We've been asked to bid on a four-year framework for the national post's letter-sorting halls. They want a short motorless ball screw stage, to push mail stacks and position print heads. Expect about 2,000 a year. It replaces units from several suppliers, so these can't move: M5 cap screws down through the base on 30 x 100; M5 load holes on 30 x 30, 33 mm above the base; two pairs of M2 flag holes on 8 x 30; a plain 6 mm shaft, 10 mm free, 22.5 mm above the base; and bracket holes round it, M4 on 40 x 32 and M3 on 22 x 22. Their sensors sit on 6 mm wide nut plates, on either side.

It has to fit in 275 x 72 x 50 mm and weigh under 2.5 kg, because some ride on moving arms. We need 100 mm of travel, with 15 kg on it, level, centre of mass up to 50 mm above the load face. Their motors give 1.2 N m at most and 5,000 rpm; from that they want 680 N and 700 mm/s. The tender sheet also asks for dynamic ratings of 1,760 N along the drive and 11,600 N on the guide, backlash under 0.03 mm, and 1,000 km of life at 300 N mean thrust. The halls are full of paper dust, and fitters must be able to grease it in place. If a limit switch fails and it hits the end at full speed with full load, it should survive.

Price decides half the tender score, so aim for a works cost of 260 euros. We have milling, turning, grinding, gear cutting, welding, sheet work and heat treatment in house, and the usual foundries, plastic and rubber moulders, extruders, sintering firms, spring makers and platers within a day's drive.

# The design

**What the tender fixes**

Shaft height and load face leave 33 - 22.5 = 10.5 mm between the screw's axis and the load. That settles most of the layout.

- Thrust: 680 N from the motor; 1,760 N rated along the drive.
- Pitching: with a carriage of about 0.4 kg, 680 / 15.4 gives 44 m/s². The load pulls back with 15 x 44 = 660 N, 60.5 mm above the screw: 40 N m.
- Guide: 11,600 N rated, downward.
- Crash: 15.4 kg at 0.7 m/s, with the motor still pushing.

**Layout in 10.5 mm**

| Choice | Option | At the limits | Result |
|---|---|---|---|
| Layout | Base plate, two size 12 guides, screw between | 2 x 27 + about 20 for the nut = 74 wide; limit 72 | out |
| | U-rail, carriage with a bought nut about 20 across | 0.5 mm of steel between nut and load face | out |
| | U-rail, one block as carriage and nut | 2 mm over a 13 mm nut room, at the lowest part of the deck | chosen |
| Lead | 5 mm | 8,400 rpm for 700 mm/s | out |
| | 9 mm | 754 N at 90%, 4,670 rpm | chosen |
| | 10 mm | 679 N at 90%, 4,200 rpm | out, 1 N short |
| | 20 mm | 339 N | out |

The rail is also the frame. A 10 mm steel base plate under it would add 200 x 60 x 10 x 7.85e-6 = 0.94 kg and break the mass limit.

The rail's 200 mm is a sum: 101 of travel, 71 of carriage over its seal plates, two 12.5 buffers, and 3 for the bearing retainer.

**Four rows of balls that hold every way**

Rail and block carry ground arcs of R1.65 for 3.175 balls, which bear at 45 degrees. The lower rows take weight and the upper rows take lift. At 11,600 N each of the 34 lower balls sees 11,600 / (34 x cos 45°) = 482 N. The 40 N m puts 40,000 x 25.8 / (2 x 4,257) = 121 N upright on an end ball, or 171 N at its contact.

Each circuit holds 40 balls. Its turns lean down 30 degrees, so that the upper return holes pass about 1 mm under the M5 load holes. With level turns they would run into them.

Balls are picked by grade for each block, between 0.002 of play and 0.004 of preload. This costs less than grinding every track tighter.

**Screw, nut and bearings**

The screw is 10 mm outside, with 2.5 balls on a 10.4 circle. Twenty balls carry load over 1.5 turns: 1,760 / (20 x sin 45° x cos 15.4°) = 129 N each. With 0.003 of gap at each contact, backlash is 4 x 0.003 / (sin 45° x cos 15.4°) = 0.018 mm. Thirteen more balls return through a bent tube under the block. Only that tube and its clamp come off to try another grade, before the block goes into the rail.

- Input: 1.2 N m in the 6 mm shaft gives 16 x 1,200 / (π x 6³) = 28 MPa.
- Fixed end: a matched angular contact pair, 8 x 19 x 6, rated 1.79 kN axially, just above the screw. Collar and M8 x 1 lock nut clamp its inner rings; a retainer clamps the outer ones.
- Free end: a 686 bearing that slides in its bore.
- Housing: four M3 screws hold it to the rail, 4 above and 10 below the axis. At 1,760 N the upper two carry 1,760 x 10 / 14 / 2 = 629 N each.

**Running into the end**

A rubber buffer stands at each end, 12.5 long. I estimate 780 N/mm with the far one backed over its full width by the end plate. Leaving out the spin of screw and motor, but with the motor's 754 N behind the load, it stops the load from 0.7 m/s in 4.2 mm and pushes back with 3.3 kN. The grease nipple strikes the end plate after 7.5. A buffer 7.5 long would be stiffer, 1,300 N/mm, and need 3.1 mm, but then the nipple would strike after 2.5.

At the drive end the retainer backs only 24 of the buffer's 39 mm width, or about 0.54 of its area. At some 420 N/mm it needs 6.4 mm there, and screw heads strike after 10.

The motor's spin comes on top. Each 0.1 kg cm² of rotor counts like (2π / 0.009)² x 0.00001 = 4.9 kg more load, and its push goes through nut and bearings.

The blow also pitches the carriage. At 0.7 m/s the load pushes on with 2,475 N, 60.5 above the screw, and the far buffer pushes back with 3,295 N, about 6 below it: 169 N m, or some 730 N on an end guide ball. The tracks bear 22 kN at rest, which is 915 N a ball.

**Paper dust**

End seals wipe the channel with a thin lip, and side seals ride on the rail's top. The ring round the screw stands 0.1 off its lands, so it adds no drag, but only grease closes the groove. There is no cover. A nipple in the far end cap feeds the screw and all four turns at that end.

**Pieces and how they are made**

| Piece | Material | Process, and what it asks |
|---|---|---|
| Rail | C45 | Drawn channel, milled, tracks induction hardened and ground; open on top, with a relief between tracks for the wheel |
| Block | 16MnCr5 | Milled, nut bored and chased, case hardened, nut lapped, pads and tracks ground |
| Ball screw | C45 | Turned, groove chased, hardened, journals ground, groove polished |
| Drive housing, end plate | C45 | Milled; rail face, bearing bore and dowel holes in one set-up |
| Bearing retainer | C45 | Milled |
| Collar, lock nut | C45 | Turned |
| End cap, turn guide | Acetal | Moulded; 4,000 and 16,000 a year pay for the moulds. Ball ways open to the parting face |
| Ball retainer | Stainless 304 | Cut from strip and bent |
| Seal plate | DC01 | Cut from sheet |
| End seal, buffer | NBR | Moulded; the seal round its plate |
| Side seal | NBR | Extruded, cut to length |
| Return tube | 16MnCr5 | Bent, ends milled to scoops, case hardened |
| Tube clamp | Spring steel 301 | Cut from hard strip |
| Sensor rail | 6063-T6 | Extruded, sawn, drilled, anodised |

Balls, bearings, circlip, nipple, plug, screws, washers and dowels are bought.

**Cables**

The stage has none. Sensors and their cables belong to the host. The sensor rail screws to either side of the rail.

**Assembly and service**

1. Fill the caps' turns with balls and add the turn guides. Fit one cap, fill tracks and return holes, and close them with the other.
2. Add ball retainers, side seals and end seals, then nipple and plug.
3. Push the screw into the empty nut, feed in balls from below, then fit the filled tube and its clamp.
4. Slide block and screw into the rail. Fit the drive housing with its bearings, retainer and buffer. It floats 0.15 on dowels: run the block to that end so that the nut centres it, and tighten. Then add collar and lock nut.
5. Fit the end plate with its buffer, then the far bearing and circlip. The plate floats likewise: run the block to that end, and tighten.
6. Fit the sensor rail, grease, run in, and measure torque and backlash.

**Check against the brief**

- Interfaces: met. M5 base holes on 30 x 100; M5 load holes on 30 x 30, 33 above the base; M2 flag holes on 8 x 30; a plain 6 mm shaft, 10 free, 22.5 above the base; M4 on 40 x 32 and M3 on 22 x 22 round it.
- Sensor sides: met, a channel 6.5 wide inside for the 6 mm nut plates, with screw holes on both sides of the rail.
- Size: met, 245.5 x 65.3 x 44.5 in 275 x 72 x 50.
- Mass: estimated 2.26 kg; to be weighed.
- Travel: met, 101 mm between buffers for the 100 asked.
- 15 kg at 50 mm: met; about 180 N on the worst guide ball, against 482 N at the rating.
- 680 N from 1.2 N m: not shown yet. 9 mm of lead gives 2π x 1.2 / 0.009 x 90% = 754 N, which leaves 74 N for the drag of seals, guide and bearings. That drag and the 90% have to be measured before release. With 10 mm it would be 679 N, and nothing left.
- 700 mm/s: 4,670 rpm is within the motor's 5,000; ball return at that speed is to be tested.
- Ratings of 1,760 and 11,600 N: to be tested. Chased and lapped grooves are rougher than ground ones.
- Backlash: 0.018 mm by design; to be tested on each stage.
- Life: (1,760 / 300)³ x 9 km = 1,820 km for the screw, against 1,000, if the rating holds; to be tested. The fixed bearings' life under thrust and preload still has to be worked out.
- Full-speed crash: missed as long as the motor's spin isn't covered. By estimate the buffers stop the load itself from 0.7 m/s, in 4.2 of 7.5 mm at the far end and 6.4 of 10 at the drive end. The post still has to name the rotor inertia of its motors. Then what the spin adds has to be worked out for rubber, nut and bearings, and both ends tested. The model below makes no allowance for it yet, and can't be released before that: only the host's limit sensors would prevent such a crash, and the brief lets one fail.
- Paper dust: to be tested; the open screw groove is the weak spot.
- Greasing in place: to be tested. The nipple lies below the end plate's top, so it takes a slim angled nozzle from above, with the block at the drive end and a load that leaves the nipple open.
- Cost: not costed, so the 260 euros are open; all pieces and the assembly have to be priced before the bid. The drawn channel, the block that is its own nut, graded balls and moulded caps serve it.

Two limits remain for the user. The drive housing stands 11.5 mm above the load face, and the block's middle stops 51 mm from it, less what the buffer gives. So a load should reach no more than 40 mm from the block's middle toward the housing. The screw can be driven backwards, so upright use needs a brake.

design.py (build123d, millimetres) builds the pieces and their assembly, and ends with product, the parts list, where each made piece names the folder of its shop programs. Its other words: bodies: what moves as one, the first standing still; joins: how the copies of a body hold; joints: a tree, each at 0 in the pose drawn; flexible: thin and springy; stops: copies that meet at the end of a range; couples: gears, screws, belts and cables; order: each copy with the way it comes from, and how far; show: about six seconds of the product at work; carries: the load of its use; yearly: how many are made in a year; spec: the ratings, loads, sizes and flows of such a product; tools: tool points with their payload. Part 1 of 2:

FILE: design.py
"""Ball screw stage, size 33: a U-rail that is frame and guideway, and one block that is carriage and ball nut."""

import math

from build123d import *


# X runs along the rail from its drive end. Heights are measured from the screw's axis, unless they say "above the base".
AXIS_Z = 22.5  # screw axis above the base
EDGE = 0.5  # chamfer on outer edges and lead-in of bores
PITCH = {2: 0.4, 2.5: 0.45, 3: 0.5, 4: 0.7, 5: 0.8}  # ISO coarse threads
CLEAR = {2: 2.2, 2.5: 2.7, 3: 3.4, 5: 5.5}  # clearance holes
MOUTH = 0.15  # countersink at a tapped or reamed hole
POINT = 140  # point angle of the drills
DRAFT = 0.6  # on moulded walls, degrees

# Rail
RAIL_L, RAIL_W, RAIL_H = 200, 60, 30
RAIL_INSIDE = 44  # between the walls
FLOOR_T, FLOOR_R = 8.5, 1.5
DATUM_H, SET_BACK = 8, 0.2  # ground band along each side, and the step to the wall above it
BASE_HOLES = [(RAIL_L / 2 + dx, y) for dx in (-50, 50) for y in (-15, 15)]  # for M5 cap screws, 30 x 100
BASE_CBORE_D, BASE_CBORE_H, BASE_CBORE_EDGE = 9.5, 5.4, 0.4  # the chamfer lets the seal lips ride over
END_SCREW_Y, END_SCREW_Z = 26, (4, -10)  # M3, in both ends of the walls
END_SCREWS = [(side * END_SCREW_Y, z) for side in (-1, 1) for z in END_SCREW_Z]
END_THREAD_L = 7.5
DOWEL_D, DOWEL_L, DOWEL_IN = 2, 8, 5  # two at each end hold housing and end plate until their screws are in
DOWELS = [(-27, -3), (27, -3)]
DOWEL_PRESS, DOWEL_SLIP, DOWEL_SOCKET = 1.98, 2.3, 4  # pressed in the rail; the end pieces float 0.15 each way, so that the nut can centre them

# Guide: four rows of balls that bear at 45 degrees
GUIDE_BALL = 3.175  # picked by grade to leave each block between 0.002 of play and 0.004 of preload; the screw's balls are graded too
ROW_Y, ROW_Z = 21.8, (0, -6)  # ball centres
TRACK_R = 1.65  # ground arcs of 0.52 d, which bear 22 kN at rest by ISO 14728; a ball of the middle grade touches rail and block
TRACK_SHIFT = (TRACK_R - GUIDE_BALL / 2) * math.sqrt(0.5)  # from a ball's centre to its track's, in y and in z
MID_Z = sum(ROW_Z) / 2
RELIEF_Y, RELIEF_H = 24.6, 5.6  # groove between a wall's two tracks, for the wheel and the ball retainer
TURN_R, TURN_LEAN, WAY_D = 3.5, 30, 3.6  # the turns lean down, so that the return holes pass under the M5 holes
TURN_LIFT = (0, 0.15)  # square to their lean: the lower turns stand off, so that their balls pass over the edge of the rail's track
WAY_MOUTH = 0.25  # lead-in at both ends of the block's tracks and return holes
ROW_BALLS, ROW_PITCH, TURN_BALLS = 17, 3.23, (35, 90, 145)  # 40 in a circuit
RAIL_TRACKS = [(ROW_Y - TRACK_SHIFT, z - math.copysign(TRACK_SHIFT, z - MID_Z)) for z in ROW_Z]
BLOCK_TRACKS = [(ROW_Y + TRACK_SHIFT, z + math.copysign(TRACK_SHIFT, z - MID_Z)) for z in ROW_Z]
TURN_Y, TURN_Z = TURN_R * math.cos(math.radians(TURN_LEAN)), TURN_R * math.sin(math.radians(TURN_LEAN))
TURN_CENTRES = [(ROW_Y - TURN_Y - lift * TURN_Z / TURN_R, z - TURN_Z + lift * TURN_Y / TURN_R) for z, lift in zip(ROW_Z, TURN_LIFT)]
RETURN_HOLES = [(side * (y - TURN_Y), z - TURN_Z) for side in (-1, 1) for y, z in TURN_CENTRES]

# Ball screw: 10 x 9, one start, right hand; lengths are the stage's x
SCREW_D, LEAD = 10, 9  # 1.2 N m gives 754 N at 90%; a lead of 10 would fall 1 N short of 680
SCREW_BALL, BALL_CIRCLE, ARCH_R = 2.5, 10.4, 1.35  # pointed-arch groove, radius 0.54 d
CONTACT, ARCH_END = 45, 60  # degrees from the groove's bottom: where a ball bears, and where the arch runs out in a straight flank
SCREW_PLAY = 0.003  # the gap at each contact, which gives 0.018 of backlash; the balls are graded to keep it under 0.02
LEAD_ANGLE = math.atan(LEAD / (math.pi * BALL_CIRCLE))
SHAFT_D, SHAFT_END = 6, -34.5  # takes a pulley or coupling with a 6 mm bore
LOCK_D, LOCK_PITCH, LOCK_FROM, LOCK_TO = 8, 1, -24.5, -17.5  # M8 x 1
UNDERCUT_D, UNDERCUT_W = 6.5, 2
JOURNAL_D, SHOULDER = 8, -2.5
NECK_D, NECK_FROM, GROOVE_FROM, GROOVE_TO = 7.6, 13, 16, 196
TAIL_D, TAIL_FROM, TAIL_END = 6, 204.5, 211
CLIP_GROOVE_D, CLIP_GROOVE_W = 5.7, 0.8  # for a DIN 471 circlip 6 x 0.7
TIP = 0.3  # chamfer at the ends of the journals

# Block
BLOCK_L, BLOCK_TOP_W = 54, 37.4
BLOCK_W, BLOCK_BOTTOM, BLOCK_CORNER = 43.2, -13, 0.5
PAD_Z, NOTCH_Z, DECK_Z = 10.5, 9.5, 8.5  # pads, the notches between them, and the deck between the two pairs
PAD_W, NOTCH_L = 10, 15
LOAD_HOLES = [(x, y) for x in (-15, 15) for y in (-15, 15)]  # M5, the load's pattern 30 x 30
FLAG_HOLES = [(x, y) for x in (-4, 4) for y in (-15, 15)]  # M2, for a sensor flag
LOAD_THREAD_L, FLAG_THREAD_L = 8, 4
LEDGE_Z, SLOT_W, SLOT_Z = 7, 1.6, 4.8  # ledge and slot of a side seal
NUT_X, NUT_L, NUT_BORE, NUT_RELIEF = 5, 18.5, 11, 13  # the nut's middle, its length and bore, the grease room at its ends, into which the tube's wells open
NUT_TURNS, NUT_BALLS, NUT_BALL_STEP = 1.5, 20, 27.5  # loaded balls, degrees apart

# Return tube and its clamp, under the block
TUBE_D, TUBE_WALL, TUBE_BEND_R, TUBE_DROP, TUBE_BALLS = 4, 0.6, 5, 9.6, 13  # its bore of 2.8 still passes a ball if a bend goes 8% oval
NUT_END = NUT_TURNS * LEAD / 2  # the loaded balls end here, level with the axis
TUBE_MOUTH = Vector(NUT_END, -BALL_CIRCLE / 2, 0)  # one leg starts here and runs on along the helix's tangent; the other lies opposite
TUBE_LEG = Vector(math.sin(LEAD_ANGLE), 0, -math.cos(LEAD_ANGLE))
TUBE_CORNER = TUBE_MOUTH + TUBE_LEG * TUBE_DROP / math.cos(LEAD_ANGLE)  # where leg and straight would meet
TUBE_SKEW = math.degrees(math.atan2(TUBE_CORNER.Y, TUBE_CORNER.X))
TUBE_TOP, TONGUE_TOP, TONGUE_FOOT = -0.1, -2.1, -4.4  # outer half of a leg; tip and foot of the tongue on its inner half, which clears the groove by 0.15
TONGUE_W, TONGUE_LAND, TONGUE_FLARE, TONGUE_BEVEL = 0.6, 0.15, 18, 20  # width and thickness at the tip; degrees at which it widens, and thickens to the full wall
TUBE_SEAT, TUBE_SLOT_L = 4.1, 14  # slot in the block for the tube's straight
WELL_X = (NUT_END - 0.05, NUT_END + 1.4)  # a well of that width takes each leg; the nut is filled through it
BEND_ROOM, BEND_ROOM_W, BEND_ROOM_Z = (6.5, 8.7), 5.4, -4.4  # from the nut's middle along the tube
CLAMP_L, CLAMP_W, CLAMP_T, CLAMP_SCREW_Y = 24, 6, 0.3, 9.5
CLAMP_PRESS = 0.15  # the tube stands proud of the clamp's seat, so the strip springs over it with 25 N
CLAMP_Z = CLAMP_PRESS - TUBE_DROP - TUBE_D / 2
CLAMP_POCKET, CLAMP_POCKET_R, CLAMP_THREAD_L = (8, 25.4), 2, 4.5

# End caps, turn guides, seals and ball retainers
CAP_T = 7
CAP_BORE, LIP_R = 11.2, 1.4  # the lips lift the balls off the rail
CAP_SCREWS, CAP_THREAD_L = [(-12.7, 1.5), (12.7, 1.5)], 6.5  # M2.5
PEGS, PEG_D, PEG_L, PEG_HOLE_D, PEG_HOLE_L = [(-8, -9), (8, -9)], 2.35, 2.5, 2.5, 3
CORING_H, CAP_WALL = 4.5, 1.5
NIPPLE_AT, NIPPLE_D, NIPPLE_L = (-7, 6), 3.4, 5
SHANK_D, SHANK_L, BARB_D, NIPPLE_BORE = 2.9, 6, 3.15, 1.2  # its barbed shank is driven down to a step in the cap
GREASE_W, GREASE_H, GREASE_Y, GREASE_Z = 0.7, 1.2, 16.5, 7.25  # grooves from the nipple over the bore to the turns
BRANCH_Y = 7.5  # the branch to the screw is about as long as those, so that it doesn't take all the grease
GUIDE_W, TRUNNION_R, GUIDE_L, SEAT_PLAY = 2.8, 1, 4.8, 0.1  # turn guide
SEAL_T, SEAL_RIM = 1.52, 0.9  # the plate has the seal's whole thickness, so that the cap screws clamp steel
SEAL_GAP, SEAL_CORNER, SEAL_WEB = 0.4, 1.2, 3  # room round the rubber's body; the web joins its rim to the ring on the screw
LIP_H, LIP_ROOT, LIP_T, LIP_PRESS = 2, 0.9, 0.6, 0.1  # a thin lip of 60 Shore A slants out from the face, and is drawn free, this far into the rail
WIPER_T, WIPER_GAP = 0.5, 0.1  # the ring round the screw skims its lands without touching them
SEAL_KEY_D, SEAL_KEY_IN, SEAL_KEY_Y, SEAL_KEY_Z = 2.4, 0.9, (-12, 0, 12), (-8.5, 4.5)  # keyholes in the plate's lower edge and sides lock the rubber on
SEAL_BOTTOM = FLOOR_T - AXIS_Z + SEAL_GAP
SIDE_LIP_Y, SIDE_LIP_T, SIDE_LIP_PRESS = 24.2, 0.6, 0.2
WEB_W, FOOT_Z, FOOT_BARB = 0.9, 6, 0.25  # a side seal's barbed foot is squeezed in its slot, and hooks under the caps' ledges
STRIP_Y, STRIP_W, STRIP_T, STRIP_BEND_R, EYE_R, EYE_D = 23.55, 4.8, 0.46, 0.5, 2.4, 3.1  # ball retainer; its wide eyes leave the placing to the caps
REST_W, REST_L, KEY_W, KEY_L, KEY_SLOT = 3.6, 5.5, 1.2, 3, (5.2, 1.3)  # it lies on a rest on each cap, whose key stands in its slot
TAB_SEAT, TAB_SQUEEZE = 0.6, 0.04  # its tabs have room in their seats, and are clamped on a land round the screw
TAB_EDGES = ([(20.7, MID_Z + STRIP_W / 2), (14.7, CAP_SCREWS[1][1] + EYE_R)], [(18.7, MID_Z - STRIP_W / 2), (13.7, CAP_SCREWS[1][1] - EYE_R)])  # upper and lower
SEAL_PLATE = (RAIL_INSIDE - 2 * (SEAL_GAP + SEAL_RIM), DECK_Z - SEAL_BOTTOM - 2 * SEAL_RIM)
SEAL_PLATE_Z, NIPPLE_NOTCH = (DECK_Z + SEAL_BOTTOM) / 2, 3.3
CAP_FACE = BLOCK_L / 2 + CAP_T
SEAL_FACE = CAP_FACE + SEAL_T
KEY_X = BLOCK_L / 2 + KEY_L / 2

# Drive housing and what it holds
HOUSING_L, HOUSING_H, HOUSING_R = 18, 44, 1
FIXED_BEARING = (8, 19, 6)  # a matched pair, face to face
SEAT_L, COLLAR_HOLE = 14.5, 14.5
HEAD_D, HEAD_H = 6, 4  # counterbores for the M3 screws
BRACKET_HOLES, BRACKET_THREAD_L = [(y, z) for y in (-20, 20) for z in (-16, 16)], 8  # M4, for a belt case or motor bracket
FLANGE_HOLES, FLANGE_THREAD_L = [(y, z) for y in (-11, 11) for z in (-11, 11)], 6  # M3
COVER_Y, COVER_AT, COVER_THREAD_L = 12, 8, 5  # M3 in the top, for a cover
RETAINER_W, RETAINER_T, RETAINER_R, RETAINER_GAP = 24, 2.7, 3.5, 0.3  # the gap outlasts the scatter of seat, rings and spigot, so it clamps the outer rings
RETAINER_SCREWS, RETAINER_THREAD_L = [(y, z) for y in (-8.5, 8.5) for z in (-8.5, 8.5)], 6  # M2.5
SPIGOT_D, SPIGOT_RECESS, SPIGOT_RECESS_H = 18.9, 16, 1
COLLAR_D, COLLAR_NOSE, COLLAR_NOSE_L, COLLAR_BORE, COLLAR_L = 14, 11, 1, 8.05, 4.5
LOCK_NUT_D, LOCK_NUT_AF, LOCK_NUT_BOSS, LOCK_NUT_BOSS_L = 17, 14, 13, 0.5
LOCK_NUT_L = -SEAT_L - COLLAR_L - LOCK_FROM  # a thin bearing nut: its five turns see 50 MPa in shear under preload and thrust
SET_SCREW_AT, SET_SCREW_ANGLES, NUT_ANGLE = 2.5, (45, 135), 55

# End plate and buffers
PLATE_T, PLATE_TOP, PLATE_BOTTOM = 11, 8, -19
PLATE_NOTCH_W, PLATE_NOTCH_H, WASHER_T = 6.5, 4.5, 0.8
LABEL, LABEL_R, LABEL_Z, LABEL_H = (32, 5), 1.3, -13, 0.5  # recess for the name plate
FLOAT_BEARING = (6, 13, 5)  # 686
BUFFER_L, BUFFER_D, BUFFER_BORE, BUFFER_LUG_W, BUFFER_TOP = 12.5, 14, 11, 8.5, 7.5
BUFFER_FOOT, BUFFER_FOOT_Z, BUFFER_FOOT_R = (39, 11), -7, 1.5  # 780 N/mm in 90 Shore A: it stops 15 kg from 0.7 m/s, with 754 N behind it, in 4.2; the nipple has 7.5
BUFFER_WINDOW, BUFFER_WINDOWS = 5.2, [(y, z) for y, z in RETAINER_SCREWS if z < 0]  # for the heads of the lower retainer screws
BUFFER_SPIGOT, BUFFER_BARB, BUFFER_SPIGOT_L = 13.2, 13.4, 3.5

# Sensor rail: takes sensor nut plates 6 wide
SENSOR_L, SENSOR_H, SENSOR_D, SENSOR_Z = 196, 8.5, 5.5, 14  # its middle above the base
SENSOR_BACK, SENSOR_WALL, SENSOR_OPENING, SENSOR_R = 1.6, 1, 4.7, 0.4
SENSOR_SCREWS, SENSOR_THREAD_L, SENSOR_SINK = (-50, 50), 4, 4.5  # M2, from the middle of the rail

BLOCK_X = RAIL_L - BUFFER_L - SEAL_FACE
STROKE = BLOCK_X - SEAL_FACE - BUFFER_L - RETAINER_T - RETAINER_GAP
WALL_Y = RAIL_W / 2 - SET_BACK
UP = (Align.CENTER, Align.CENTER, Align.MIN)
DOWN = (Align.CENTER, Align.CENTER, Align.MAX)


def turned(points):
    """A solid of revolution about Z through (diameter, z) points."""
    with BuildPart() as solid:
        with BuildSketch(Plane.XZ):
            Polygon(*[(d / 2, z) for d, z in points], align=None)
        revolve(axis=Axis.Z)
    return solid.part


def point_length(d):
    return d / 2 / math.tan(math.radians(POINT / 2))


def drilled_depth(d, length):
    """How deep the tap drill's full diameter goes."""
    return length + 3 * PITCH[d]


def tapped(d, length):
    """The room of a blind tapped hole that goes down from z = 0."""
    core, deep = d - PITCH[d], drilled_depth(d, length)
    return turned([(0, 0), (d + 2 * MOUTH, 0), (d, -MOUTH), (d, -length), (core, -length), (core, -deep), (0, -deep - point_length(core))])


def blind(d, length):
    """The room of a blind drilled or reamed hole that goes down from z = 0."""
    return turned([(0, 0), (d + 2 * MOUTH, 0), (d, -MOUTH), (d, -length), (0, -length - point_length(d))])


def mirrored(half):
    """A closed outline from its right half."""
    return half + [(-y, z) for y, z in reversed(half)]


def both_sides(points):
    return [(side * y, z) for side in (-1, 1) for y, z in points]


def arch(way, angle, beyond=0.0):
    """A point of the ball groove's flank in a plane through the axis, as (radius, along). way is -1 in the screw, 1 in the nut;
    angle is taken from the groove's bottom, across the helix; beyond goes on from there along the tangent."""
    shift, a, c = ARCH_R - SCREW_BALL / 2 - SCREW_PLAY, math.radians(angle), math.radians(CONTACT)
    out = BALL_CIRCLE / 2 + way * (ARCH_R * math.cos(a) - shift * math.cos(c) - beyond * math.sin(a))
    across = ARCH_R * math.sin(a) - shift * math.sin(c) + beyond * math.cos(a)
    behind = across * math.sin(LEAD_ANGLE)
    return math.hypot(out, behind), across * math.cos(LEAD_ANGLE) + LEAD * math.atan2(behind, out) / (2 * math.pi)


ARCH_APEX = math.degrees(math.asin((1 - (SCREW_BALL / 2 + SCREW_PLAY) / ARCH_R) * math.sin(math.radians(CONTACT))))


def groove_turn(way):
    """One turn of the ball groove about Z, from +X at z = 0."""
    apex, (r1, a1), (r2, a2), (r3, a3) = (arch(way, ARCH_APEX)[0], 0), arch(way, CONTACT), arch(way, ARCH_END), arch(way, ARCH_END, ARCH_R / 2)
    with BuildPart() as turn:
        with BuildLine() as path:
            Helix(LEAD, LEAD, BALL_CIRCLE / 2)
        with BuildSketch(Plane.XZ):
            with BuildLine():
                ThreePointArc((r2, a2), (r1, a1), apex)
                ThreePointArc(apex, (r1, -a1), (r2, -a2))
                Polyline((r2, -a2), (r3, -a3), (r3, a3), (r2, a2))
            make_face()
        sweep(path=path.line, is_frenet=True)
    return turn.part


def turn_places():
    """The four turns on a cap's inner face: origin in the middle of the turn, X toward the loaded row, Z into the cap."""
    return [Location((side * y, z, 0), (0, 0, 90 - side * (90 - TURN_LEAN))) for side in (-1, 1) for y, z in TURN_CENTRES]


def rail_shapes(top, grow):
    """The faces that make up the inside of the rail up to the height top, as (y, z), larger all round by grow: channel, relief and four tracks."""
    floor = FLOOR_T - AXIS_Z - grow
    with BuildSketch() as channel:
        with Locations((0, floor)):
            Rectangle(RAIL_INSIDE + 2 * grow, top - floor, align=(Align.CENTER, Align.MIN))
        fillet(channel.vertices().group_by(Axis.Y)[0], FLOOR_R + grow)
    with BuildSketch() as relief:
        with Locations((0, MID_Z)):
            Rectangle(2 * (RELIEF_Y + grow), RELIEF_H + 2 * grow)
    with BuildSketch() as track:
        Circle(TRACK_R + grow)
    return [channel.face(), relief.face(), *[Pos(at) * track.face() for at in both_sides(RAIL_TRACKS)]]


def rail_room(top, grow=0.0):
    with BuildSketch() as room:
        add(rail_shapes(top, grow))
    return room.sketch


def rail_flare(top, start, end, length):
    """The inside of the rail, growing from start at z = 0 to end at z = length."""
    with BuildPart() as flare:
        for low, high in zip(rail_shapes(top, start), rail_shapes(top, end)):
            loft([low, Pos(0, 0, length) * high], ruled=True)
    return flare.part


def make_rail():
    """Origin: middle of the base at the drive end."""
    out, wall, inner = RAIL_W / 2, WALL_Y, RAIL_INSIDE / 2
    ends = [Plane.YZ.offset(RAIL_L), Plane(origin=(0, 0, 0), x_dir=(0, -1, 0), z_dir=(-1, 0, 0))]
    sides = [Plane(origin=(RAIL_L / 2, side * wall, SENSOR_Z), x_dir=(1, 0, 0), z_dir=(0, side, 0)) for side in (-1, 1)]
    with BuildPart() as rail:
        with BuildSketch(Plane.YZ):
            Polygon(*mirrored([(out - EDGE, 0), (out, EDGE), (out, DATUM_H), (wall, DATUM_H), (wall, RAIL_H - EDGE), (wall - EDGE, RAIL_H),
                               (inner + EDGE, RAIL_H), (inner, RAIL_H - EDGE)]), align=None)
            with Locations((0, AXIS_Z)):
                add(rail_room(RAIL_H - AXIS_Z), mode=Mode.SUBTRACT)
        extrude(amount=RAIL_L)
        with Locations(*[(x, y, FLOOR_T) for x, y in BASE_HOLES]):
            Hole(CLEAR[5] / 2)
            add(turned([(0, 0), (BASE_CBORE_D + 2 * BASE_CBORE_EDGE, 0), (BASE_CBORE_D, -BASE_CBORE_EDGE), (BASE_CBORE_D, -BASE_CBORE_H), (0, -BASE_CBORE_H)]), mode=Mode.SUBTRACT)
        with Locations(*[end.location * Pos(0, AXIS_Z, -2 * EDGE) for end in ends]):  # lead-in for the seal lips and the balls
            add(rail_flare(RAIL_H, -EDGE, EDGE, 2 * EDGE), mode=Mode.SUBTRACT)
        with Locations(*[end.location * Pos(y, AXIS_Z + z) for end in ends for y, z in END_SCREWS]):
            add(tapped(3, END_THREAD_L), mode=Mode.SUBTRACT)
        with Locations(*[end.location * Pos(y, AXIS_Z + z) for end in ends for y, z in DOWELS]):
            add(blind(DOWEL_PRESS, DOWEL_IN + 1), mode=Mode.SUBTRACT)
        with Locations(*[side.location * Pos(x, 0) for side in sides for x in SENSOR_SCREWS]):  # the sensor rail fits either side
            add(tapped(2, SENSOR_THREAD_L), mode=Mode.SUBTRACT)
    return rail.part


def block_flank(hooked=False):
    """The right half of the outline that block and end caps share, from the bottom up to the side seal's slot."""
    side, top = BLOCK_W / 2, BLOCK_TOP_W / 2
    ledge = [(top + WEB_W, LEDGE_Z), (top + WEB_W, FOOT_Z), (top + SLOT_W, FOOT_Z)] if hooked else [(top + SLOT_W, LEDGE_Z)]
    return [(side - BLOCK_CORNER, BLOCK_BOTTOM), (side, BLOCK_BOTTOM + BLOCK_CORNER), (side, LEDGE_Z), *ledge, (top + SLOT_W, SLOT_Z), (top, SLOT_Z)]


def make_block():
    """Carriage and ball nut in one. Origin: its middle, on the screw's axis."""
    top, half = BLOCK_TOP_W / 2, BLOCK_L / 2
    ends = [Plane.YZ.offset(half), Plane(origin=(-half, 0, 0), x_dir=(0, -1, 0), z_dir=(-1, 0, 0))]
    under = Location((NUT_X, 0, 0), (0, 0, TUBE_SKEW))
    with BuildPart() as block:
        with BuildSketch(Plane.YZ):
            Polygon(*mirrored(block_flank() + [(top, PAD_Z), (top - PAD_W, PAD_Z), (top - PAD_W, DECK_Z)]), align=None)
            with Locations(*both_sides(BLOCK_TRACKS)):
                Circle(TRACK_R, mode=Mode.SUBTRACT)
            with Locations(*RETURN_HOLES):
                Circle(WAY_D / 2, mode=Mode.SUBTRACT)
        extrude(amount=half, both=True)
        with Locations((0, 0, NOTCH_Z)):
            Box(NOTCH_L, BLOCK_W, PAD_Z, align=UP, mode=Mode.SUBTRACT)
        with Locations(*[(x, y, PAD_Z) for x, y in LOAD_HOLES]):
            add(tapped(5, LOAD_THREAD_L), mode=Mode.SUBTRACT)
        with Locations(*[(x, y, NOTCH_Z) for x, y in FLAG_HOLES]):
            add(tapped(2, FLAG_THREAD_L), mode=Mode.SUBTRACT)
        with Locations(*[end.location * Pos(at) for end in ends for at in CAP_SCREWS]):
            add(tapped(2.5, CAP_THREAD_L), mode=Mode.SUBTRACT)
        with Locations(*[end.location * Pos(at) for end in ends for at in PEGS]):
            add(blind(PEG_HOLE_D, PEG_HOLE_L), mode=Mode.SUBTRACT)
        for ways, r in ((RETURN_HOLES, WAY_D / 2), (both_sides(BLOCK_TRACKS), TRACK_R)):
            with Locations(*[end.location * Pos(at) for end in ends for at in ways]):
                Cone(r - WAY_MOUTH, r + WAY_MOUTH, 2 * WAY_MOUTH, align=DOWN, mode=Mode.SUBTRACT)
        first, last = NUT_X - NUT_L / 2, NUT_X + NUT_L / 2
        with Locations(Plane.YZ):
            add(turned([(0, -half), (NUT_RELIEF, -half), (NUT_RELIEF, first), (NUT_BORE, first), (NUT_BORE, last), (NUT_RELIEF, last), (NUT_RELIEF, half), (0, half)]), mode=Mode.SUBTRACT)
        turn = groove_turn(1)
        for k in (-1, 0, 1, 2):
            with Locations(Plane.YZ.offset(NUT_X - NUT_END + (k - 0.75) * LEAD).location * Rot(0, 0, 90)):
                add(turn, mode=Mode.SUBTRACT)
        # Seat of the return tube and its clamp
        with BuildSketch(Plane(under * Pos(0, 0, TUBE_D / 2 - TUBE_DROP))):
            SlotCenterToCenter(TUBE_SLOT_L, TUBE_SEAT)
        extrude(amount=BLOCK_BOTTOM, mode=Mode.SUBTRACT)
        with BuildSketch(Plane(under * Pos(0, 0, BEND_ROOM_Z))):
            with Locations(*[(side * sum(BEND_ROOM) / 2, 0) for side in (-1, 1)]):
                SlotCenterToCenter(BEND_ROOM[1] - BEND_ROOM[0], BEND_ROOM_W)
        extrude(amount=BLOCK_BOTTOM, mode=Mode.SUBTRACT)
        with BuildSketch():
            with Locations(*[(NUT_X + side * sum(WELL_X) / 2, side * TUBE_MOUTH.Y) for side in (-1, 1)]):
                SlotCenterToCenter(WELL_X[1] - WELL_X[0], TUBE_SEAT)
        extrude(amount=BLOCK_BOTTOM, mode=Mode.SUBTRACT)
        with BuildSketch(Plane.XY.offset(CLAMP_Z)):
            with Locations((NUT_X, 0)):
                RectangleRounded(*CLAMP_POCKET, CLAMP_POCKET_R)
        extrude(amount=BLOCK_BOTTOM, mode=Mode.SUBTRACT)
        with Locations(*[Location((NUT_X, side * CLAMP_SCREW_Y, CLAMP_Z), (180, 0, 0)) for side in (-1, 1)]):
            add(tapped(2.5, CLAMP_THREAD_L), mode=Mode.SUBTRACT)
    return block.part


GROOVE_PHASE = (BLOCK_X + NUT_X - NUT_END) % LEAD  # where the screw's groove passes +Y, in step with the nut's
CLIP_AT = TAIL_FROM + FLOAT_BEARING[2]


def screw_outline():
    """(diameter, z) along the screw, from the drive end."""
    run = (SCREW_D - NECK_D) / 2
    return [(SHAFT_D - 2 * EDGE, SHAFT_END), (SHAFT_D, SHAFT_END + EDGE), (SHAFT_D, LOCK_FROM), (UNDERCUT_D, LOCK_FROM), (LOCK_D, LOCK_FROM + (LOCK_D - UNDERCUT_D) / 2),
            (LOCK_D, LOCK_TO), (UNDERCUT_D, LOCK_TO), (UNDERCUT_D, LOCK_TO + UNDERCUT_W), (JOURNAL_D - 2 * TIP, LOCK_TO + UNDERCUT_W), (JOURNAL_D, LOCK_TO + UNDERCUT_W + TIP),
            (JOURNAL_D, SHOULDER), (SCREW_D, SHOULDER), (SCREW_D, NECK_FROM - EDGE), (SCREW_D - 2 * EDGE, NECK_FROM), (NECK_D, NECK_FROM), (NECK_D, GROOVE_FROM),
            (SCREW_D, GROOVE_FROM + run), (SCREW_D, GROOVE_TO - run), (NECK_D, GROOVE_TO), (NECK_D, TAIL_FROM), (TAIL_D, TAIL_FROM),
            (TAIL_D, CLIP_AT), (CLIP_GROOVE_D, CLIP_AT), (CLIP_GROOVE_D, CLIP_AT + CLIP_GROOVE_W), (TAIL_D, CLIP_AT + CLIP_GROOVE_W),
            (TAIL_D, TAIL_END - TIP), (TAIL_D - 2 * TIP, TAIL_END)]


def make_ball_screw():
    """Along Z; z is the stage's x."""
    turn = groove_turn(-1)
    with BuildPart() as screw:
        with Locations((0, 0, GROOVE_FROM - 2 * LEAD)):
            Cylinder(SCREW_D / 2, GROOVE_TO - GROOVE_FROM + 4 * LEAD, align=UP)
        for k in range(math.floor((GROOVE_FROM - 2 - GROOVE_PHASE) / LEAD), math.ceil((GROOVE_TO + 2 - GROOVE_PHASE) / LEAD)):
            with Locations((0, 0, GROOVE_PHASE + k * LEAD)):
                add(turn, mode=Mode.SUBTRACT)
        run = (SCREW_D - NECK_D) / 2
        add(turned([(0, GROOVE_FROM), (NECK_D, GROOVE_FROM), (SCREW_D + 2, GROOVE_FROM + run + 1), (SCREW_D + 2, GROOVE_TO - run - 1), (NECK_D, GROOVE_TO), (0, GROOVE_TO)]), mode=Mode.INTERSECT)
        outline = screw_outline()
        add(turned([(0, SHAFT_END), *outline[: outline.index((NECK_D, GROOVE_FROM)) + 1], (0, GROOVE_FROM)]))
        add(turned([(0, GROOVE_TO), *outline[outline.index((NECK_D, GROOVE_TO)) :], (0, TAIL_END)]))
    return screw.part


def make_drive_housing():
    """Origin: on the axis, in the face that meets the rail; Z points outward."""
    seat, inner = FIXED_BEARING[1], Rot(180, 0, 0)
    with BuildPart() as housing:
        with BuildSketch():
            RectangleRounded(2 * WALL_Y, HOUSING_H, HOUSING_R)
        extrude(amount=HOUSING_L)
        chamfer(housing.edges().group_by(Axis.Z)[-1], TIP)
        add(turned([(0, 0), (seat + 2 * EDGE, 0), (seat, EDGE), (seat, SEAT_L), (COLLAR_HOLE, SEAT_L), (COLLAR_HOLE, HOUSING_L - TIP), (COLLAR_HOLE + 2 * TIP, HOUSING_L), (0, HOUSING_L)]), mode=Mode.SUBTRACT)
        with Locations(*[(y, z, HOUSING_L) for y, z in END_SCREWS]):
            CounterBoreHole(CLEAR[3] / 2, HEAD_D / 2, HEAD_H)
        with Locations(*[(y, z, HOUSING_L) for y, z in BRACKET_HOLES]):
            add(tapped(4, BRACKET_THREAD_L), mode=Mode.SUBTRACT)
        with Locations(*[(y, z, HOUSING_L) for y, z in FLANGE_HOLES]):
            add(tapped(3, FLANGE_THREAD_L), mode=Mode.SUBTRACT)
        with Locations(*[Pos(at) * inner for at in RETAINER_SCREWS]):
            add(tapped(2.5, RETAINER_THREAD_L), mode=Mode.SUBTRACT)
        with Locations(*[Pos(at) * inner for at in DOWELS]):
            add(blind(DOWEL_SLIP, DOWEL_SOCKET), mode=Mode.SUBTRACT)
        with Locations(*[Location((side * COVER_Y, HOUSING_H / 2, COVER_AT), (-90, 0, 0)) for side in (-1, 1)]):
            add(tapped(3, COVER_THREAD_L), mode=Mode.SUBTRACT)
    return housing.part


def make_end_plate():
    """Origin: on the axis, in the face that meets the rail; Z points outward. The bearing's outer ring floats in the bore."""
    bore, r = FLOAT_BEARING[1], PLATE_NOTCH_W / 2
    with BuildPart() as plate:
        with BuildSketch():
            with Locations((0, (PLATE_TOP + PLATE_BOTTOM) / 2)):
                RectangleRounded(2 * WALL_Y, PLATE_TOP - PLATE_BOTTOM, EDGE)
        extrude(amount=PLATE_T)
        add(turned([(0, 0), (bore + 2 * TIP, 0), (bore, TIP), (bore, PLATE_T - TIP), (bore + 2 * TIP, PLATE_T), (0, PLATE_T)]), mode=Mode.SUBTRACT)
        with BuildSketch(Plane.XY.offset(PLATE_T)):  # the heads lie in corner notches above, and in slots below
            with Locations(*both_sides([(END_SCREW_Y + r, END_SCREW_Z[0] + r)])):
                RectangleRounded(4 * r, 4 * r, r)
            with Locations(*both_sides([(END_SCREW_Y + r, END_SCREW_Z[1])])):
                SlotCenterToCenter(2 * r, 2 * r)
        extrude(amount=-PLATE_NOTCH_H, mode=Mode.SUBTRACT)
        with Locations(*END_SCREWS):
            Hole(CLEAR[3] / 2)
        with Locations(*[Pos(at) * Rot(180, 0, 0) for at in DOWELS]):
            add(blind(DOWEL_SLIP, DOWEL_SOCKET), mode=Mode.SUBTRACT)
        with BuildSketch(Plane.XY.offset(PLATE_T)):
            with Locations((0, LABEL_Z)):
                RectangleRounded(*LABEL, LABEL_R)
        extrude(amount=-LABEL_H, mode=Mode.SUBTRACT)
    return plate.part


SPIGOT_L = RETAINER_GAP - SHOULDER


def make_bearing_retainer():
    """Origin: middle of the flange's underside; the spigot points to -Z. Its bore takes a buffer."""
    bore = FLOAT_BEARING[1]
    with BuildPart() as retainer:
        with BuildSketch():
            RectangleRounded(RETAINER_W, RETAINER_W, RETAINER_R)
        extrude(amount=RETAINER_T)
        Cylinder(SPIGOT_D / 2, SPIGOT_L, align=DOWN)
        chamfer(retainer.edges().group_by(Axis.Z)[0], TIP)
        step = SPIGOT_RECESS_H - SPIGOT_L
        add(turned([(0, -SPIGOT_L), (SPIGOT_RECESS, -SPIGOT_L), (SPIGOT_RECESS, step), (bore, step), (bore, RETAINER_T - TIP), (bore + 2 * TIP, RETAINER_T), (0, RETAINER_T)]), mode=Mode.SUBTRACT)
        with Locations(*RETAINER_SCREWS):
            Hole(CLEAR[2.5] / 2)
    return retainer.part


def make_collar():
    """Its nose, at z = 0, bears on the inner ring."""
    with BuildPart() as collar:
        with BuildSketch(Plane.XZ):
            Polygon(*[(d / 2, z) for d, z in [(COLLAR_BORE + 2 * TIP, 0), (COLLAR_NOSE, 0), (COLLAR_NOSE, COLLAR_NOSE_L), (COLLAR_D, COLLAR_NOSE_L), (COLLAR_D, COLLAR_L - TIP),
                                              (COLLAR_D - 2 * TIP, COLLAR_L), (COLLAR_BORE, COLLAR_L), (COLLAR_BORE, TIP)]], align=None)
        revolve(axis=Axis.Z)
    return collar.part


def set_screw_places():
    """In the lock nut: Z points outward from the crest of the thread."""
    return [Rot(0, 0, a) * Location((LOCK_D / 2, 0, LOCK_NUT_L - SET_SCREW_AT), (0, 90, 0)) for a in SET_SCREW_ANGLES]


def make_lock_nut():
    """M8 x 1, for a 14 mm spanner. Its boss, at z = 0, bears on the collar."""
    with BuildPart() as nut:
        add(turned([(LOCK_D, 0), (LOCK_NUT_BOSS, 0), (LOCK_NUT_BOSS, LOCK_NUT_BOSS_L), (LOCK_NUT_D, LOCK_NUT_BOSS_L), (LOCK_NUT_D, LOCK_NUT_L - TIP), (LOCK_NUT_D - 2 * TIP, LOCK_NUT_L), (LOCK_D, LOCK_NUT_L)]))
        Box(LOCK_NUT_AF, LOCK_NUT_AF, LOCK_NUT_L, align=UP, mode=Mode.INTERSECT)
        with Locations(*[place * Pos(0, 0, -1) for place in set_screw_places()]):
            Cylinder(3 / 2, LOCK_NUT_D / 2, align=UP, mode=Mode.SUBTRACT)
    return nut.part


def make_buffer():
    """Its back lies on z = 0; the barbed spigot points to -Z."""
    with BuildPart() as buffer:
        with BuildSketch():
            Circle(BUFFER_D / 2)
            Rectangle(BUFFER_LUG_W, BUFFER_TOP, align=(Align.CENTER, Align.MIN))
            with Locations((0, BUFFER_FOOT_Z)):
                RectangleRounded(*BUFFER_FOOT, BUFFER_FOOT_R)
        extrude(amount=BUFFER_L, taper=DRAFT)
        add(turned([(0, 0), (BUFFER_SPIGOT, 0), (BUFFER_SPIGOT, 1.5 - BUFFER_SPIGOT_L), (BUFFER_BARB, 1.5 - BUFFER_SPIGOT_L), (BUFFER_BARB - 2 * EDGE, -BUFFER_SPIGOT_L), (0, -BUFFER_SPIGOT_L)]))
        Hole(BUFFER_BORE / 2)
        with Locations(*BUFFER_WINDOWS):
            Hole(BUFFER_WINDOW / 2)
    return buffer.part


def strip_tab():
    """A ball retainer's tab on the +Y side, as (y, z): it slants up from the bend to an eye on the cap screw."""
    (y, z), (upper, lower), bend = CAP_SCREWS[1], TAB_EDGES, STRIP_Y - STRIP_BEND_R
    with BuildSketch() as tab:
        with BuildLine():
            Polyline((y, z + EYE_R), *upper[::-1], (bend, upper[0][1]), (bend, lower[0][1]), *lower, (y, z - EYE_R))
            ThreePointArc((y, z - EYE_R), (y - EYE_R, z), (y, z + EYE_R))
        make_face()
        with Locations((y, z)):
            Circle(EYE_D / 2, mode=Mode.SUBTRACT)
    return tab.sketch


def cap_body():
    """An end cap as its outer mould half shapes it: outline, coring, holes, and the rests and seats of the ball retainers."""
    top, room = BLOCK_TOP_W / 2, ROW_Y - 2 * TURN_Y - WAY_D / 2 - CAP_WALL
    with BuildPart() as cap:
        with BuildSketch():
            Polygon(*mirrored(block_flank(hooked=True) + [(top, DECK_Z)]), align=None)
            with Locations(*both_sides([(ROW_Y, z) for z in ROW_Z])):
                Circle(LIP_R)
        extrude(amount=CAP_T, taper=DRAFT)
        with BuildSketch():
            with Locations(*both_sides([(STRIP_Y - REST_W / 2, MID_Z)])):
                Rectangle(REST_W, REST_W)
        extrude(amount=REST_L, taper=DRAFT)
        with Locations(*both_sides([(STRIP_Y, MID_Z)])):
            Box(2 * STRIP_T, KEY_W, KEY_L, align=UP)
        with BuildSketch(Plane.XY.offset(CAP_T)) as coring:
            Polygon(*mirrored([(room, BLOCK_BOTTOM + CAP_WALL), (room, CAP_SCREWS[1][1] + CAP_WALL)]), align=None)
            Circle(CAP_BORE / 2 + CAP_WALL, mode=Mode.SUBTRACT)
            with Locations(*CAP_SCREWS):
                Circle(CLEAR[2.5] / 2 + CAP_WALL, mode=Mode.SUBTRACT)
            fillet(coring.vertices(), EDGE)
            for y0, y1 in ((-top + CAP_WALL, NIPPLE_AT[0] - 2 * CAP_WALL), (CAP_BORE / 2, top - CAP_WALL)):
                with Locations(((y0 + y1) / 2, NIPPLE_AT[1])):
                    SlotOverall(y1 - y0, 2 * (DECK_Z - CAP_WALL - NIPPLE_AT[1]))
        extrude(amount=-CORING_H, taper=DRAFT, mode=Mode.SUBTRACT)
        Cone(CAP_BORE / 2, CAP_BORE / 2 + CAP_T * math.tan(math.radians(DRAFT)), CAP_T, align=UP, mode=Mode.SUBTRACT)
        with Locations(*CAP_SCREWS):
            Hole(CLEAR[2.5] / 2)
        with Locations((*NIPPLE_AT, CAP_T)):
            CounterBoreHole(NIPPLE_BORE / 2 + TIP, SHANK_D / 2, SHANK_L - SEAL_T)
        (y, z), r, low = CAP_SCREWS[1], EYE_R + 2 * SEAT_PLAY, MID_Z - STRIP_W / 2 - 3 * SEAT_PLAY
        with BuildSketch(Plane.XY.offset(CAP_T)) as seats:
            with BuildLine():
                Polyline((y, z + r), (RELIEF_Y, z + r), (RELIEF_Y, low), (y + 5, low), (y + 0.8, z - r), (y, z - r))
                ThreePointArc((y, z - r), (y - r, z), (y, z + r))
            make_face()
            mirror(about=Plane.YZ)
        extrude(amount=TAB_SQUEEZE - STRIP_T, mode=Mode.SUBTRACT)
        with BuildSketch(Plane.XY.offset(CAP_T)):
            add(seats.sketch_local)
            Rectangle(2 * (y + r), RAIL_H, mode=Mode.SUBTRACT)
        extrude(amount=-TAB_SEAT, mode=Mode.SUBTRACT)
    return cap.part


def cap_ways():
    """What the inner mould half sinks into an end cap: the turns, the seats of the turn guides and the grease grooves."""
    r, seat = WAY_D / 2, GUIDE_L / 2 + SEAT_PLAY
    with BuildPart() as bowl:
        with BuildSketch():
            with BuildLine():
                Polyline((TURN_R, r), (TRUNNION_R + SEAT_PLAY, r + SEAT_PLAY), (TRUNNION_R + SEAT_PLAY, seat), (0, seat), (0, -seat), (TRUNNION_R + SEAT_PLAY, -seat), (TRUNNION_R + SEAT_PLAY, -r - SEAT_PLAY), (TURN_R, -r))
                ThreePointArc((TURN_R, -r), (TURN_R + r, 0), (TURN_R, r))
            make_face()
        revolve(axis=Axis((0, 0, 0), (0, -1, 0)), revolution_arc=180)
    with BuildPart() as ways:
        with BuildSketch():
            with Locations((0, GREASE_Z)):
                Rectangle(2 * GREASE_Y + GREASE_W, GREASE_W)
            for y, z in (NIPPLE_AT, (BRANCH_Y, 0), *both_sides([(GREASE_Y, ROW_Z[1] - 2 * TURN_Z)])):
                with Locations((y, z)):
                    Rectangle(GREASE_W, GREASE_Z - z, align=(Align.CENTER, Align.MIN))
            Rectangle(BRANCH_Y + GREASE_W / 2, GREASE_W, align=(Align.MIN, Align.CENTER))
        extrude(amount=GREASE_H)
        with Locations(*turn_places()):
            add(bowl.part)
    return ways.part


def cap_pegs():
    with BuildPart() as pegs:
        with Locations(*PEGS):
            add(turned([(0, 0), (PEG_D, 0), (PEG_D, TIP - PEG_L), (PEG_D - 2 * TIP, -PEG_L), (0, -PEG_L)]))
    return pegs.part


def make_end_cap():
    """Origin: on the axis, in the face that meets the block; Z points outward."""
    with BuildPart() as cap:
        add(cap_body())
        add(cap_ways(), mode=Mode.SUBTRACT)
        add(cap_pegs())
    return cap.part


def make_turn_guide():
    """Half a spool, the inner wall of a turn. Its flat side lies on z = 0, its axis along Y"""
    half, rim = GUIDE_W / 2, TURN_R - math.sqrt(WAY_D**2 - GUIDE_W**2) / 2
    with BuildPart() as guide:
        with BuildSketch():
            with BuildLine():
                Polyline((rim - TIP, half - 0.25), (rim - TIP, half + 0.2), (TRUNNION_R, half + 0.25), (TRUNNION_R, GUIDE_L / 2), (0, GUIDE_L / 2),
                         (0, -GUIDE_L / 2), (TRUNNION_R, -GUIDE_L / 2), (TRUNNION_R, -half - 0.25), (rim - TIP, -half - 0.2), (rim - TIP, 0.25 - half))
                ThreePointArc((rim - TIP, 0.25 - half), (TURN_R - WAY_D / 2, 0), (rim - TIP, half - 0.25))
            make_face()
        revolve(axis=Axis((0, 0, 0), (0, -1, 0)), revolution_arc=180)
    return guide.part


def make_ball_retainer():
    """The +Y one, about the block's origin"""
    inner, outer, bend = STRIP_BEND_R, STRIP_BEND_R + STRIP_T, STRIP_Y - STRIP_BEND_R
    tab = strip_tab()
    with BuildPart() as strip:
        with BuildSketch(Plane.XY.offset(MID_Z)):
            with Locations((0, bend - 5)):
                RectangleRounded(2 * CAP_FACE, 10 + 2 * outer, outer)
                RectangleRounded(2 * (CAP_FACE - STRIP_T), 10 + 2 * inner, inner, mode=Mode.SUBTRACT)
            split(bisect_by=Plane.XZ.offset(-bend), keep=Keep.BOTTOM)
        extrude(amount=STRIP_W / 2, both=True)
        for x in (-CAP_FACE, CAP_FACE - STRIP_T):
            extrude(Plane.YZ.offset(x) * tab, amount=STRIP_T, dir=(1, 0, 0))
        with BuildSketch(Plane.XZ.offset(-STRIP_Y)):
            with Locations((-KEY_X, MID_Z), (KEY_X, MID_Z)):
                SlotOverall(*KEY_SLOT)
        extrude(amount=-STRIP_T, mode=Mode.SUBTRACT)
    return strip.part


def nipple_notch():
    """In the upper edge of a seal plate; the mould keeps it free of rubber."""
    with BuildSketch() as notch:
        with Locations((NIPPLE_AT[0], NIPPLE_AT[1] + NIPPLE_NOTCH / 2)):
            SlotCenterToCenter(NIPPLE_NOTCH, NIPPLE_NOTCH, rotation=90)
        with Locations((0, SEAL_PLATE_Z)):
            Rectangle(*SEAL_PLATE, mode=Mode.INTERSECT)
    return notch.sketch


SEAL_KEYS = [*[(y, SEAL_PLATE_Z - SEAL_PLATE[1] / 2 + SEAL_KEY_IN) for y in SEAL_KEY_Y], *both_sides([(SEAL_PLATE[0] / 2 - SEAL_KEY_IN, z) for z in SEAL_KEY_Z])]


def make_seal_plate():
    """The steel core of an end seal, from z = 0 up."""
    with BuildPart() as plate:
        with BuildSketch():
            with Locations((0, SEAL_PLATE_Z)):
                RectangleRounded(*SEAL_PLATE, SEAL_CORNER)
            add(nipple_notch(), mode=Mode.SUBTRACT)
            Circle(SCREW_D / 2 + SEAL_GAP + SEAL_RIM, mode=Mode.SUBTRACT)
            Rectangle(SEAL_WEB, DECK_Z, align=(Align.CENTER, Align.MIN), mode=Mode.SUBTRACT)
            with Locations(*CAP_SCREWS):
                Circle(CLEAR[2.5] / 2, mode=Mode.SUBTRACT)
            with Locations(*SEAL_KEYS):
                Circle(SEAL_KEY_D / 2, mode=Mode.SUBTRACT)
        extrude(amount=SEAL_T)
    return plate.part


def lip_hollow():
    """The room within an end seal's lip, open at the top."""
    with BuildPart() as hollow:
        with Locations((0, 0, SEAL_T)):
            add(rail_flare(PAD_Z, -SEAL_GAP - LIP_ROOT, LIP_PRESS - LIP_T, LIP_H))
    return hollow.part


def seal_room():
    """An end seal with its plate, as the mould shapes it: the body, the lip on its outer face, and the ring round the screw."""
    with BuildPart() as seal:
        extrude(rail_room(DECK_Z, -SEAL_GAP), amount=SEAL_T)
        with Locations((0, 0, SEAL_T)):
            add(rail_flare(DECK_Z, -SEAL_GAP, LIP_PRESS, LIP_H))
        add(lip_hollow(), mode=Mode.SUBTRACT)
        body, ring = SCREW_D + 2 * SEAL_GAP, SCREW_D + 2 * WIPER_GAP
        add(turned([(0, 0), (body, 0), (ring, SEAL_T - WIPER_T), (ring, SEAL_T), (0, SEAL_T)]), mode=Mode.SUBTRACT)
        with Locations(*CAP_SCREWS):
            Hole(CLEAR[2.5] / 2)
        extrude(nipple_notch(), amount=SEAL_T, mode=Mode.SUBTRACT)
    return seal.part


def make_end_seal():
    """Rubber, bonded round the seal plate. Its back, on z = 0, lies on the cap."""
    with BuildPart() as seal:
        add(seal_room())
        add(make_seal_plate(), mode=Mode.SUBTRACT)
    return seal.part


def side_seal_outline():
    """(y, z) about the block's origin: the foot lies in the slot, and the lip presses on the rail's top."""
    top, side, lip = BLOCK_TOP_W / 2, BLOCK_W / 2, RAIL_H - AXIS_Z - SIDE_LIP_PRESS
    return [(top, SLOT_Z), (top + SLOT_W - FOOT_BARB, SLOT_Z), (top + SLOT_W + FOOT_BARB, FOOT_Z), (top + WEB_W, FOOT_Z), (top + WEB_W, LEDGE_Z), (side, LEDGE_Z), (side, lip + EDGE),
            (SIDE_LIP_Y - EDGE, lip), (SIDE_LIP_Y, lip), (SIDE_LIP_Y, lip + SIDE_LIP_T), (side + TIP, DECK_Z - 0.1), (side, DECK_Z), (top, DECK_Z)]


def make_side_seal():
    """The +Y one, about the block's origin."""
    with BuildPart() as seal:
        with BuildSketch(Plane.YZ):
            Polygon(*side_seal_outline(), align=None)
        extrude(amount=CAP_FACE, both=True)
    return seal.part


def opposite(point):
    """Half a turn round the upright through the nut's middle."""
    return Vector(-point.X, -point.Y, point.Z)


def tube_line(spare=0.0):
    """The return tube's centre line about the nut's middle, from mouth to mouth and spare beyond each."""
    end = TUBE_MOUTH - TUBE_LEG * spare
    with BuildLine() as line:
        FilletPolyline(opposite(end), opposite(TUBE_CORNER), TUBE_CORNER, end, radius=TUBE_BEND_R)
    return line.wire()


def tongue_edge(way, z):
    """The x of the +X tongue's outer (way 1) or inner (-1) edge at the height z."""
    return NUT_END - TONGUE_TOP * math.tan(LEAD_ANGLE) + way * TONGUE_W / 2 + (TONGUE_TOP - z) * math.tan(LEAD_ANGLE + way * math.radians(TONGUE_FLARE))


def tongue_back(z):
    """How far the tongue's bevelled back lies from the upright plane through the axis."""
    return BALL_CIRCLE / 2 - TUBE_D / 2 + TUBE_WALL - TONGUE_LAND - (TONGUE_TOP - z) * math.tan(math.radians(TONGUE_BEVEL))

def make_return_tube():
    """About the nut's middle. The balls run straight on into a leg; its inner half is cut to a pointed scoop that lies in the screw's groove"""
    line, low = tube_line(TUBE_D / 2), TONGUE_FOOT
    with BuildPart() as waste:
        with BuildSketch(Plane.XZ):
            Polygon((NUT_END - TUBE_D, 0), (NUT_END - TUBE_D, low), (tongue_edge(-1, low), low), (tongue_edge(-1, TONGUE_TOP), TONGUE_TOP),
                    (tongue_edge(1, TONGUE_TOP), TONGUE_TOP), (tongue_edge(1, low), low), (NUT_END + TUBE_D, low), (NUT_END + TUBE_D, 0), align=None)
        extrude(amount=BALL_CIRCLE / 2, dir=(0, -1, 0))
        with BuildSketch(Plane.YZ.offset(NUT_END)):
            Polygon((0, TONGUE_TOP), (-tongue_back(TONGUE_TOP), TONGUE_TOP), (-tongue_back(low), low), (0, low), align=None)
        extrude(amount=TUBE_D, both=True)
    with BuildPart() as tube:
        with BuildSketch(Plane(origin=line @ 0, z_dir=line % 0)):
            Circle(TUBE_D / 2)
            Circle(TUBE_D / 2 - TUBE_WALL, mode=Mode.SUBTRACT)
        sweep(path=line)
        split(bisect_by=Plane.XY.offset(TUBE_TOP), keep=Keep.BOTTOM)
        with Locations(Rot(0, 0, 0), Rot(0, 0, 180)):
            add(waste.part, mode=Mode.SUBTRACT)
    return tube.part


def make_tube_clamp():
    """From z = 0 up, its length along Y"""
    with BuildPart() as clamp:
        with BuildSketch():
            RectangleRounded(CLAMP_W, CLAMP_L, CLAMP_POCKET_R)
            with Locations((0, -CLAMP_SCREW_Y), (0, CLAMP_SCREW_Y)):
                Circle(CLEAR[2.5] / 2, mode=Mode.SUBTRACT)
        extrude(amount=CLAMP_T)
    return clamp.part


def sensor_section():
    """(y, z): the back lies on y = 0, and the channel opens toward -Y."""
    half, inside, lip = SENSOR_H / 2, SENSOR_H / 2 - SENSOR_WALL, SENSOR_OPENING / 2
    upper = [(0, half), (-SENSOR_D, half), (-SENSOR_D, lip), (SENSOR_WALL - SENSOR_D, lip), (SENSOR_WALL - SENSOR_D, inside), (-SENSOR_BACK, inside)]
    with BuildSketch() as section:
        Polygon(*upper, *[(y, -z) for y, z in reversed(upper)], align=None)
        fillet(section.vertices(), SENSOR_R)
    return section.sketch


def make_sensor_rail():
    """Origin: the middle of its back."""
    with BuildPart() as rail:
        extrude(Plane.YZ * sensor_section(), amount=SENSOR_L / 2, both=True)
        with Locations(*[Location((x, -SENSOR_BACK, 0), (90, 0, 0)) for x in SENSOR_SCREWS]):
            add(turned([(0, 0), (SENSOR_SINK, 0), (CLEAR[2], (CLEAR[2] - SENSOR_SINK) / 2), (CLEAR[2], -SENSOR_BACK), (0, -SENSOR_BACK)]), mode=Mode.SUBTRACT)
    return rail.part


# Bought parts


def socket_screw(d, length, head, key):
    """head: (diameter, z) points from the shank up."""
    tip, top = 0.6 * PITCH[d], head[-1][1]
    with BuildPart() as screw:
        add(turned([(0, -length), (d - 2 * tip, -length), (d, tip - length), *head, (0, top)]))
        with BuildSketch(Plane.XY.offset(top)):
            RegularPolygon(key / 2, 6, major_radius=False)
        extrude(amount=-0.55 * (top - head[0][1]), mode=Mode.SUBTRACT)
    return screw.part


def cap_screw(d, length):
    """ISO 4762"""
    across, key = {2.5: (4.5, 2), 3: (5.5, 2.5)}[d]
    return socket_screw(d, length, [(d, 0), (across, 0), (across, 0.9 * d), (across - 0.2 * d, d)], key)


def make_housing_screw():
    return cap_screw(3, 20)


def make_plate_screw():
    return cap_screw(3, 12)


def make_retainer_screw():
    return cap_screw(2.5, 8)


def make_cap_screw():
    return cap_screw(2.5, 14)


def make_clamp_screw():
    """ISO 7380 M2.5 x 4"""
    return socket_screw(2.5, 4, [(2.5, 0), (4.7, 0), (4.7, 0.2), (4.3, 0.55), (3.3, 1.1), (1.9, 1.4)], 1.5)


def make_sensor_screw():
    """ISO 10642 M2 x 5"""
    return socket_screw(2, 5, [(2, -1.24), (4.48, 0)], 1.3)


def make_dowel():
    """ISO 2338"""
    c = 0.1 * DOWEL_D
    return turned([(0, 0), (DOWEL_D - 2 * c, 0), (DOWEL_D, c), (DOWEL_D, DOWEL_L - c), (DOWEL_D - 2 * c, DOWEL_L), (0, DOWEL_L)])


def barbed_shank():
    """(diameter, z) from the tip up to z = 0."""
    barbs = [point for z in (1.5 - SHANK_L, 3 - SHANK_L) for point in ((SHANK_D, z - 0.8), (BARB_D, z), (SHANK_D, z))]
    return [(SHANK_D - 2 * TIP, -SHANK_L), (SHANK_D, TIP - SHANK_L), *barbs, (SHANK_D, 0)]


def make_grease_plug():
    """It ends flush with the seal, on z = 0."""
    return turned([(0, -SHANK_L), *barbed_shank(), (0, 0)])


def make_grease_nipple():
    """Drive-in type; its shoulder lies on z = 0."""
    with BuildPart() as nipple:
        add(turned([(NIPPLE_BORE, -SHANK_L), *barbed_shank(), (NIPPLE_D, 0), (NIPPLE_D, NIPPLE_L), (NIPPLE_BORE, NIPPLE_L)]))
        fillet(nipple.edges().group_by(Axis.Z)[-1].sort_by(SortBy.RADIUS)[-1], 1)
    return nipple.part


def ball(d):
    with BuildPart() as sphere:
        Sphere(d / 2)
    return sphere.part


def make_guide_ball():
    return ball(GUIDE_BALL)


def make_screw_ball():
    return ball(SCREW_BALL)


def ring(bore, outside, width):
    c = 0.15
    return turned([(bore + 2 * c, 0), (outside - 2 * c, 0), (outside, c), (outside, width - c), (outside - 2 * c, width), (bore + 2 * c, width), (bore, width - c), (bore, c)])


def make_fixed_bearing_inner():
    return ring(FIXED_BEARING[0], 11.5, FIXED_BEARING[2])


def make_fixed_bearing_outer():
    return ring(11.7, *FIXED_BEARING[1:])


def make_floating_bearing_inner():
    return ring(FLOAT_BEARING[0], 8.2, FLOAT_BEARING[2])


def make_floating_bearing_outer():
    return ring(8.4, *FLOAT_BEARING[1:])


def make_circlip():
    """DIN 471 6 x 0.7, sprung into its groove."""
    inner, lug, band, wide, gap, hole = CLIP_GROOVE_D / 2, 2.7, 1.3, 2.4, 1.5, 1.2
    across = (gap + wide) / 2
    with BuildPart() as clip:
        with BuildSketch() as flat:
            with Locations((0, 0.2 * band)):
                Circle(inner + 0.8 * band)
            with Locations((-across, -0.6 * inner), (across, -0.6 * inner)):
                Rectangle(wide, inner + lug, align=(Align.CENTER, Align.MAX))
            Circle(inner + lug, mode=Mode.INTERSECT)
            Circle(inner, mode=Mode.SUBTRACT)
            Rectangle(gap, inner + 2 * lug, align=(Align.CENTER, Align.MAX), mode=Mode.SUBTRACT)
            fillet(flat.vertices(), 0.15 * band)
            with Locations(*both_sides([(across, -math.sqrt((inner + lug - hole) ** 2 - across**2))])):
                Circle(hole / 2, mode=Mode.SUBTRACT)
        extrude(amount=0.7)
    return clip.part


def make_spring_washer():
    """DIN 127 B for M3, pressed flat."""
    with BuildPart() as washer:
        Cylinder(3.1, WASHER_T, align=UP)
        Hole(1.55)
        with Locations(Location((3.1, 0, WASHER_T / 2), (30, 0, 0))):
            Box(3.1, 0.25, 4 * WASHER_T, mode=Mode.SUBTRACT)
    return washer.part


def make_set_screw():
    """M3 x 4 with a brass tip, whose end lies on z = 0."""
    with BuildPart() as screw:
        add(turned([(0, 1.5), (1.4, 1.5), (1.4, 0.7), (2.4, 0.7), (3, 1), (3, 3.7), (2.4, 4), (0, 4)]))
        with BuildSketch(Plane.XY.offset(4)):
            RegularPolygon(0.75, 6, major_radius=False)
        extrude(amount=-1.2, mode=Mode.SUBTRACT)
    return screw.part


def make_set_screw_tip():
    return turned([(0, 0), (1.2, 0), (1.4, 0.1), (1.4, 1.5), (0, 1.5)])


# Places


def facing(x, way):
    """On the screw's axis at x, with Z toward +X (way 1) or -X (way -1), and Y up."""
    return Plane(origin=(x, 0, AXIS_Z), x_dir=(0, way, 0), z_dir=(way, 0, 0)).location


def nut_point(angle):
    """On the loaded balls' helix, about the nut's middle; the angle runs from the well at the drive end."""
    return Vector(LEAD * angle / 360 - NUT_END, BALL_CIRCLE / 2, 0).rotate(Axis.X, angle)


def tube_point(s):
    """On the return tube's centre line, s from the middle of its straight."""
    return TUBE_LINE @ (0.5 + s / TUBE_LINE.length)


TUBE_LINE, TUBE_HALF = tube_line(TUBE_D), tube_line().length / 2
WAYS = (1, -1)  # the block's far end, then its drive end
BLOCK = Pos(BLOCK_X, 0, AXIS_Z)
NUT = BLOCK * Pos(NUT_X, 0, 0)
CAPS = [facing(BLOCK_X + way * BLOCK_L / 2, way) for way in WAYS]
SIDES = [BLOCK, BLOCK * Rot(0, 0, 180)]
HOUSING, END_PLATE = facing(0, -1), facing(RAIL_L, 1)
LOCK_NUT = facing(-SEAT_L - COLLAR_L, -1) * Rot(0, 0, -NUT_ANGLE)
SENSOR_RAIL = Pos(RAIL_L / 2, -WALL_Y, SENSOR_Z)
FIXED_BEARINGS = [facing(SHOULDER - k * FIXED_BEARING[2], 1) for k in (2, 1)]
ROW_PLACES = [BLOCK * Pos((k - (ROW_BALLS - 1) / 2) * ROW_PITCH, y, z) for y, z in both_sides([(ROW_Y, z) for z in ROW_Z]) + RETURN_HOLES for k in range(ROW_BALLS)]
TURN_PLACES = [cap * turn * Rot(0, -a, 0) * Pos(TURN_R, 0, 0) for cap in CAPS for turn in turn_places() for a in TURN_BALLS]
NUT_ANGLES = [180 * NUT_TURNS + (k - (NUT_BALLS - 1) / 2) * NUT_BALL_STEP for k in range(NUT_BALLS)]
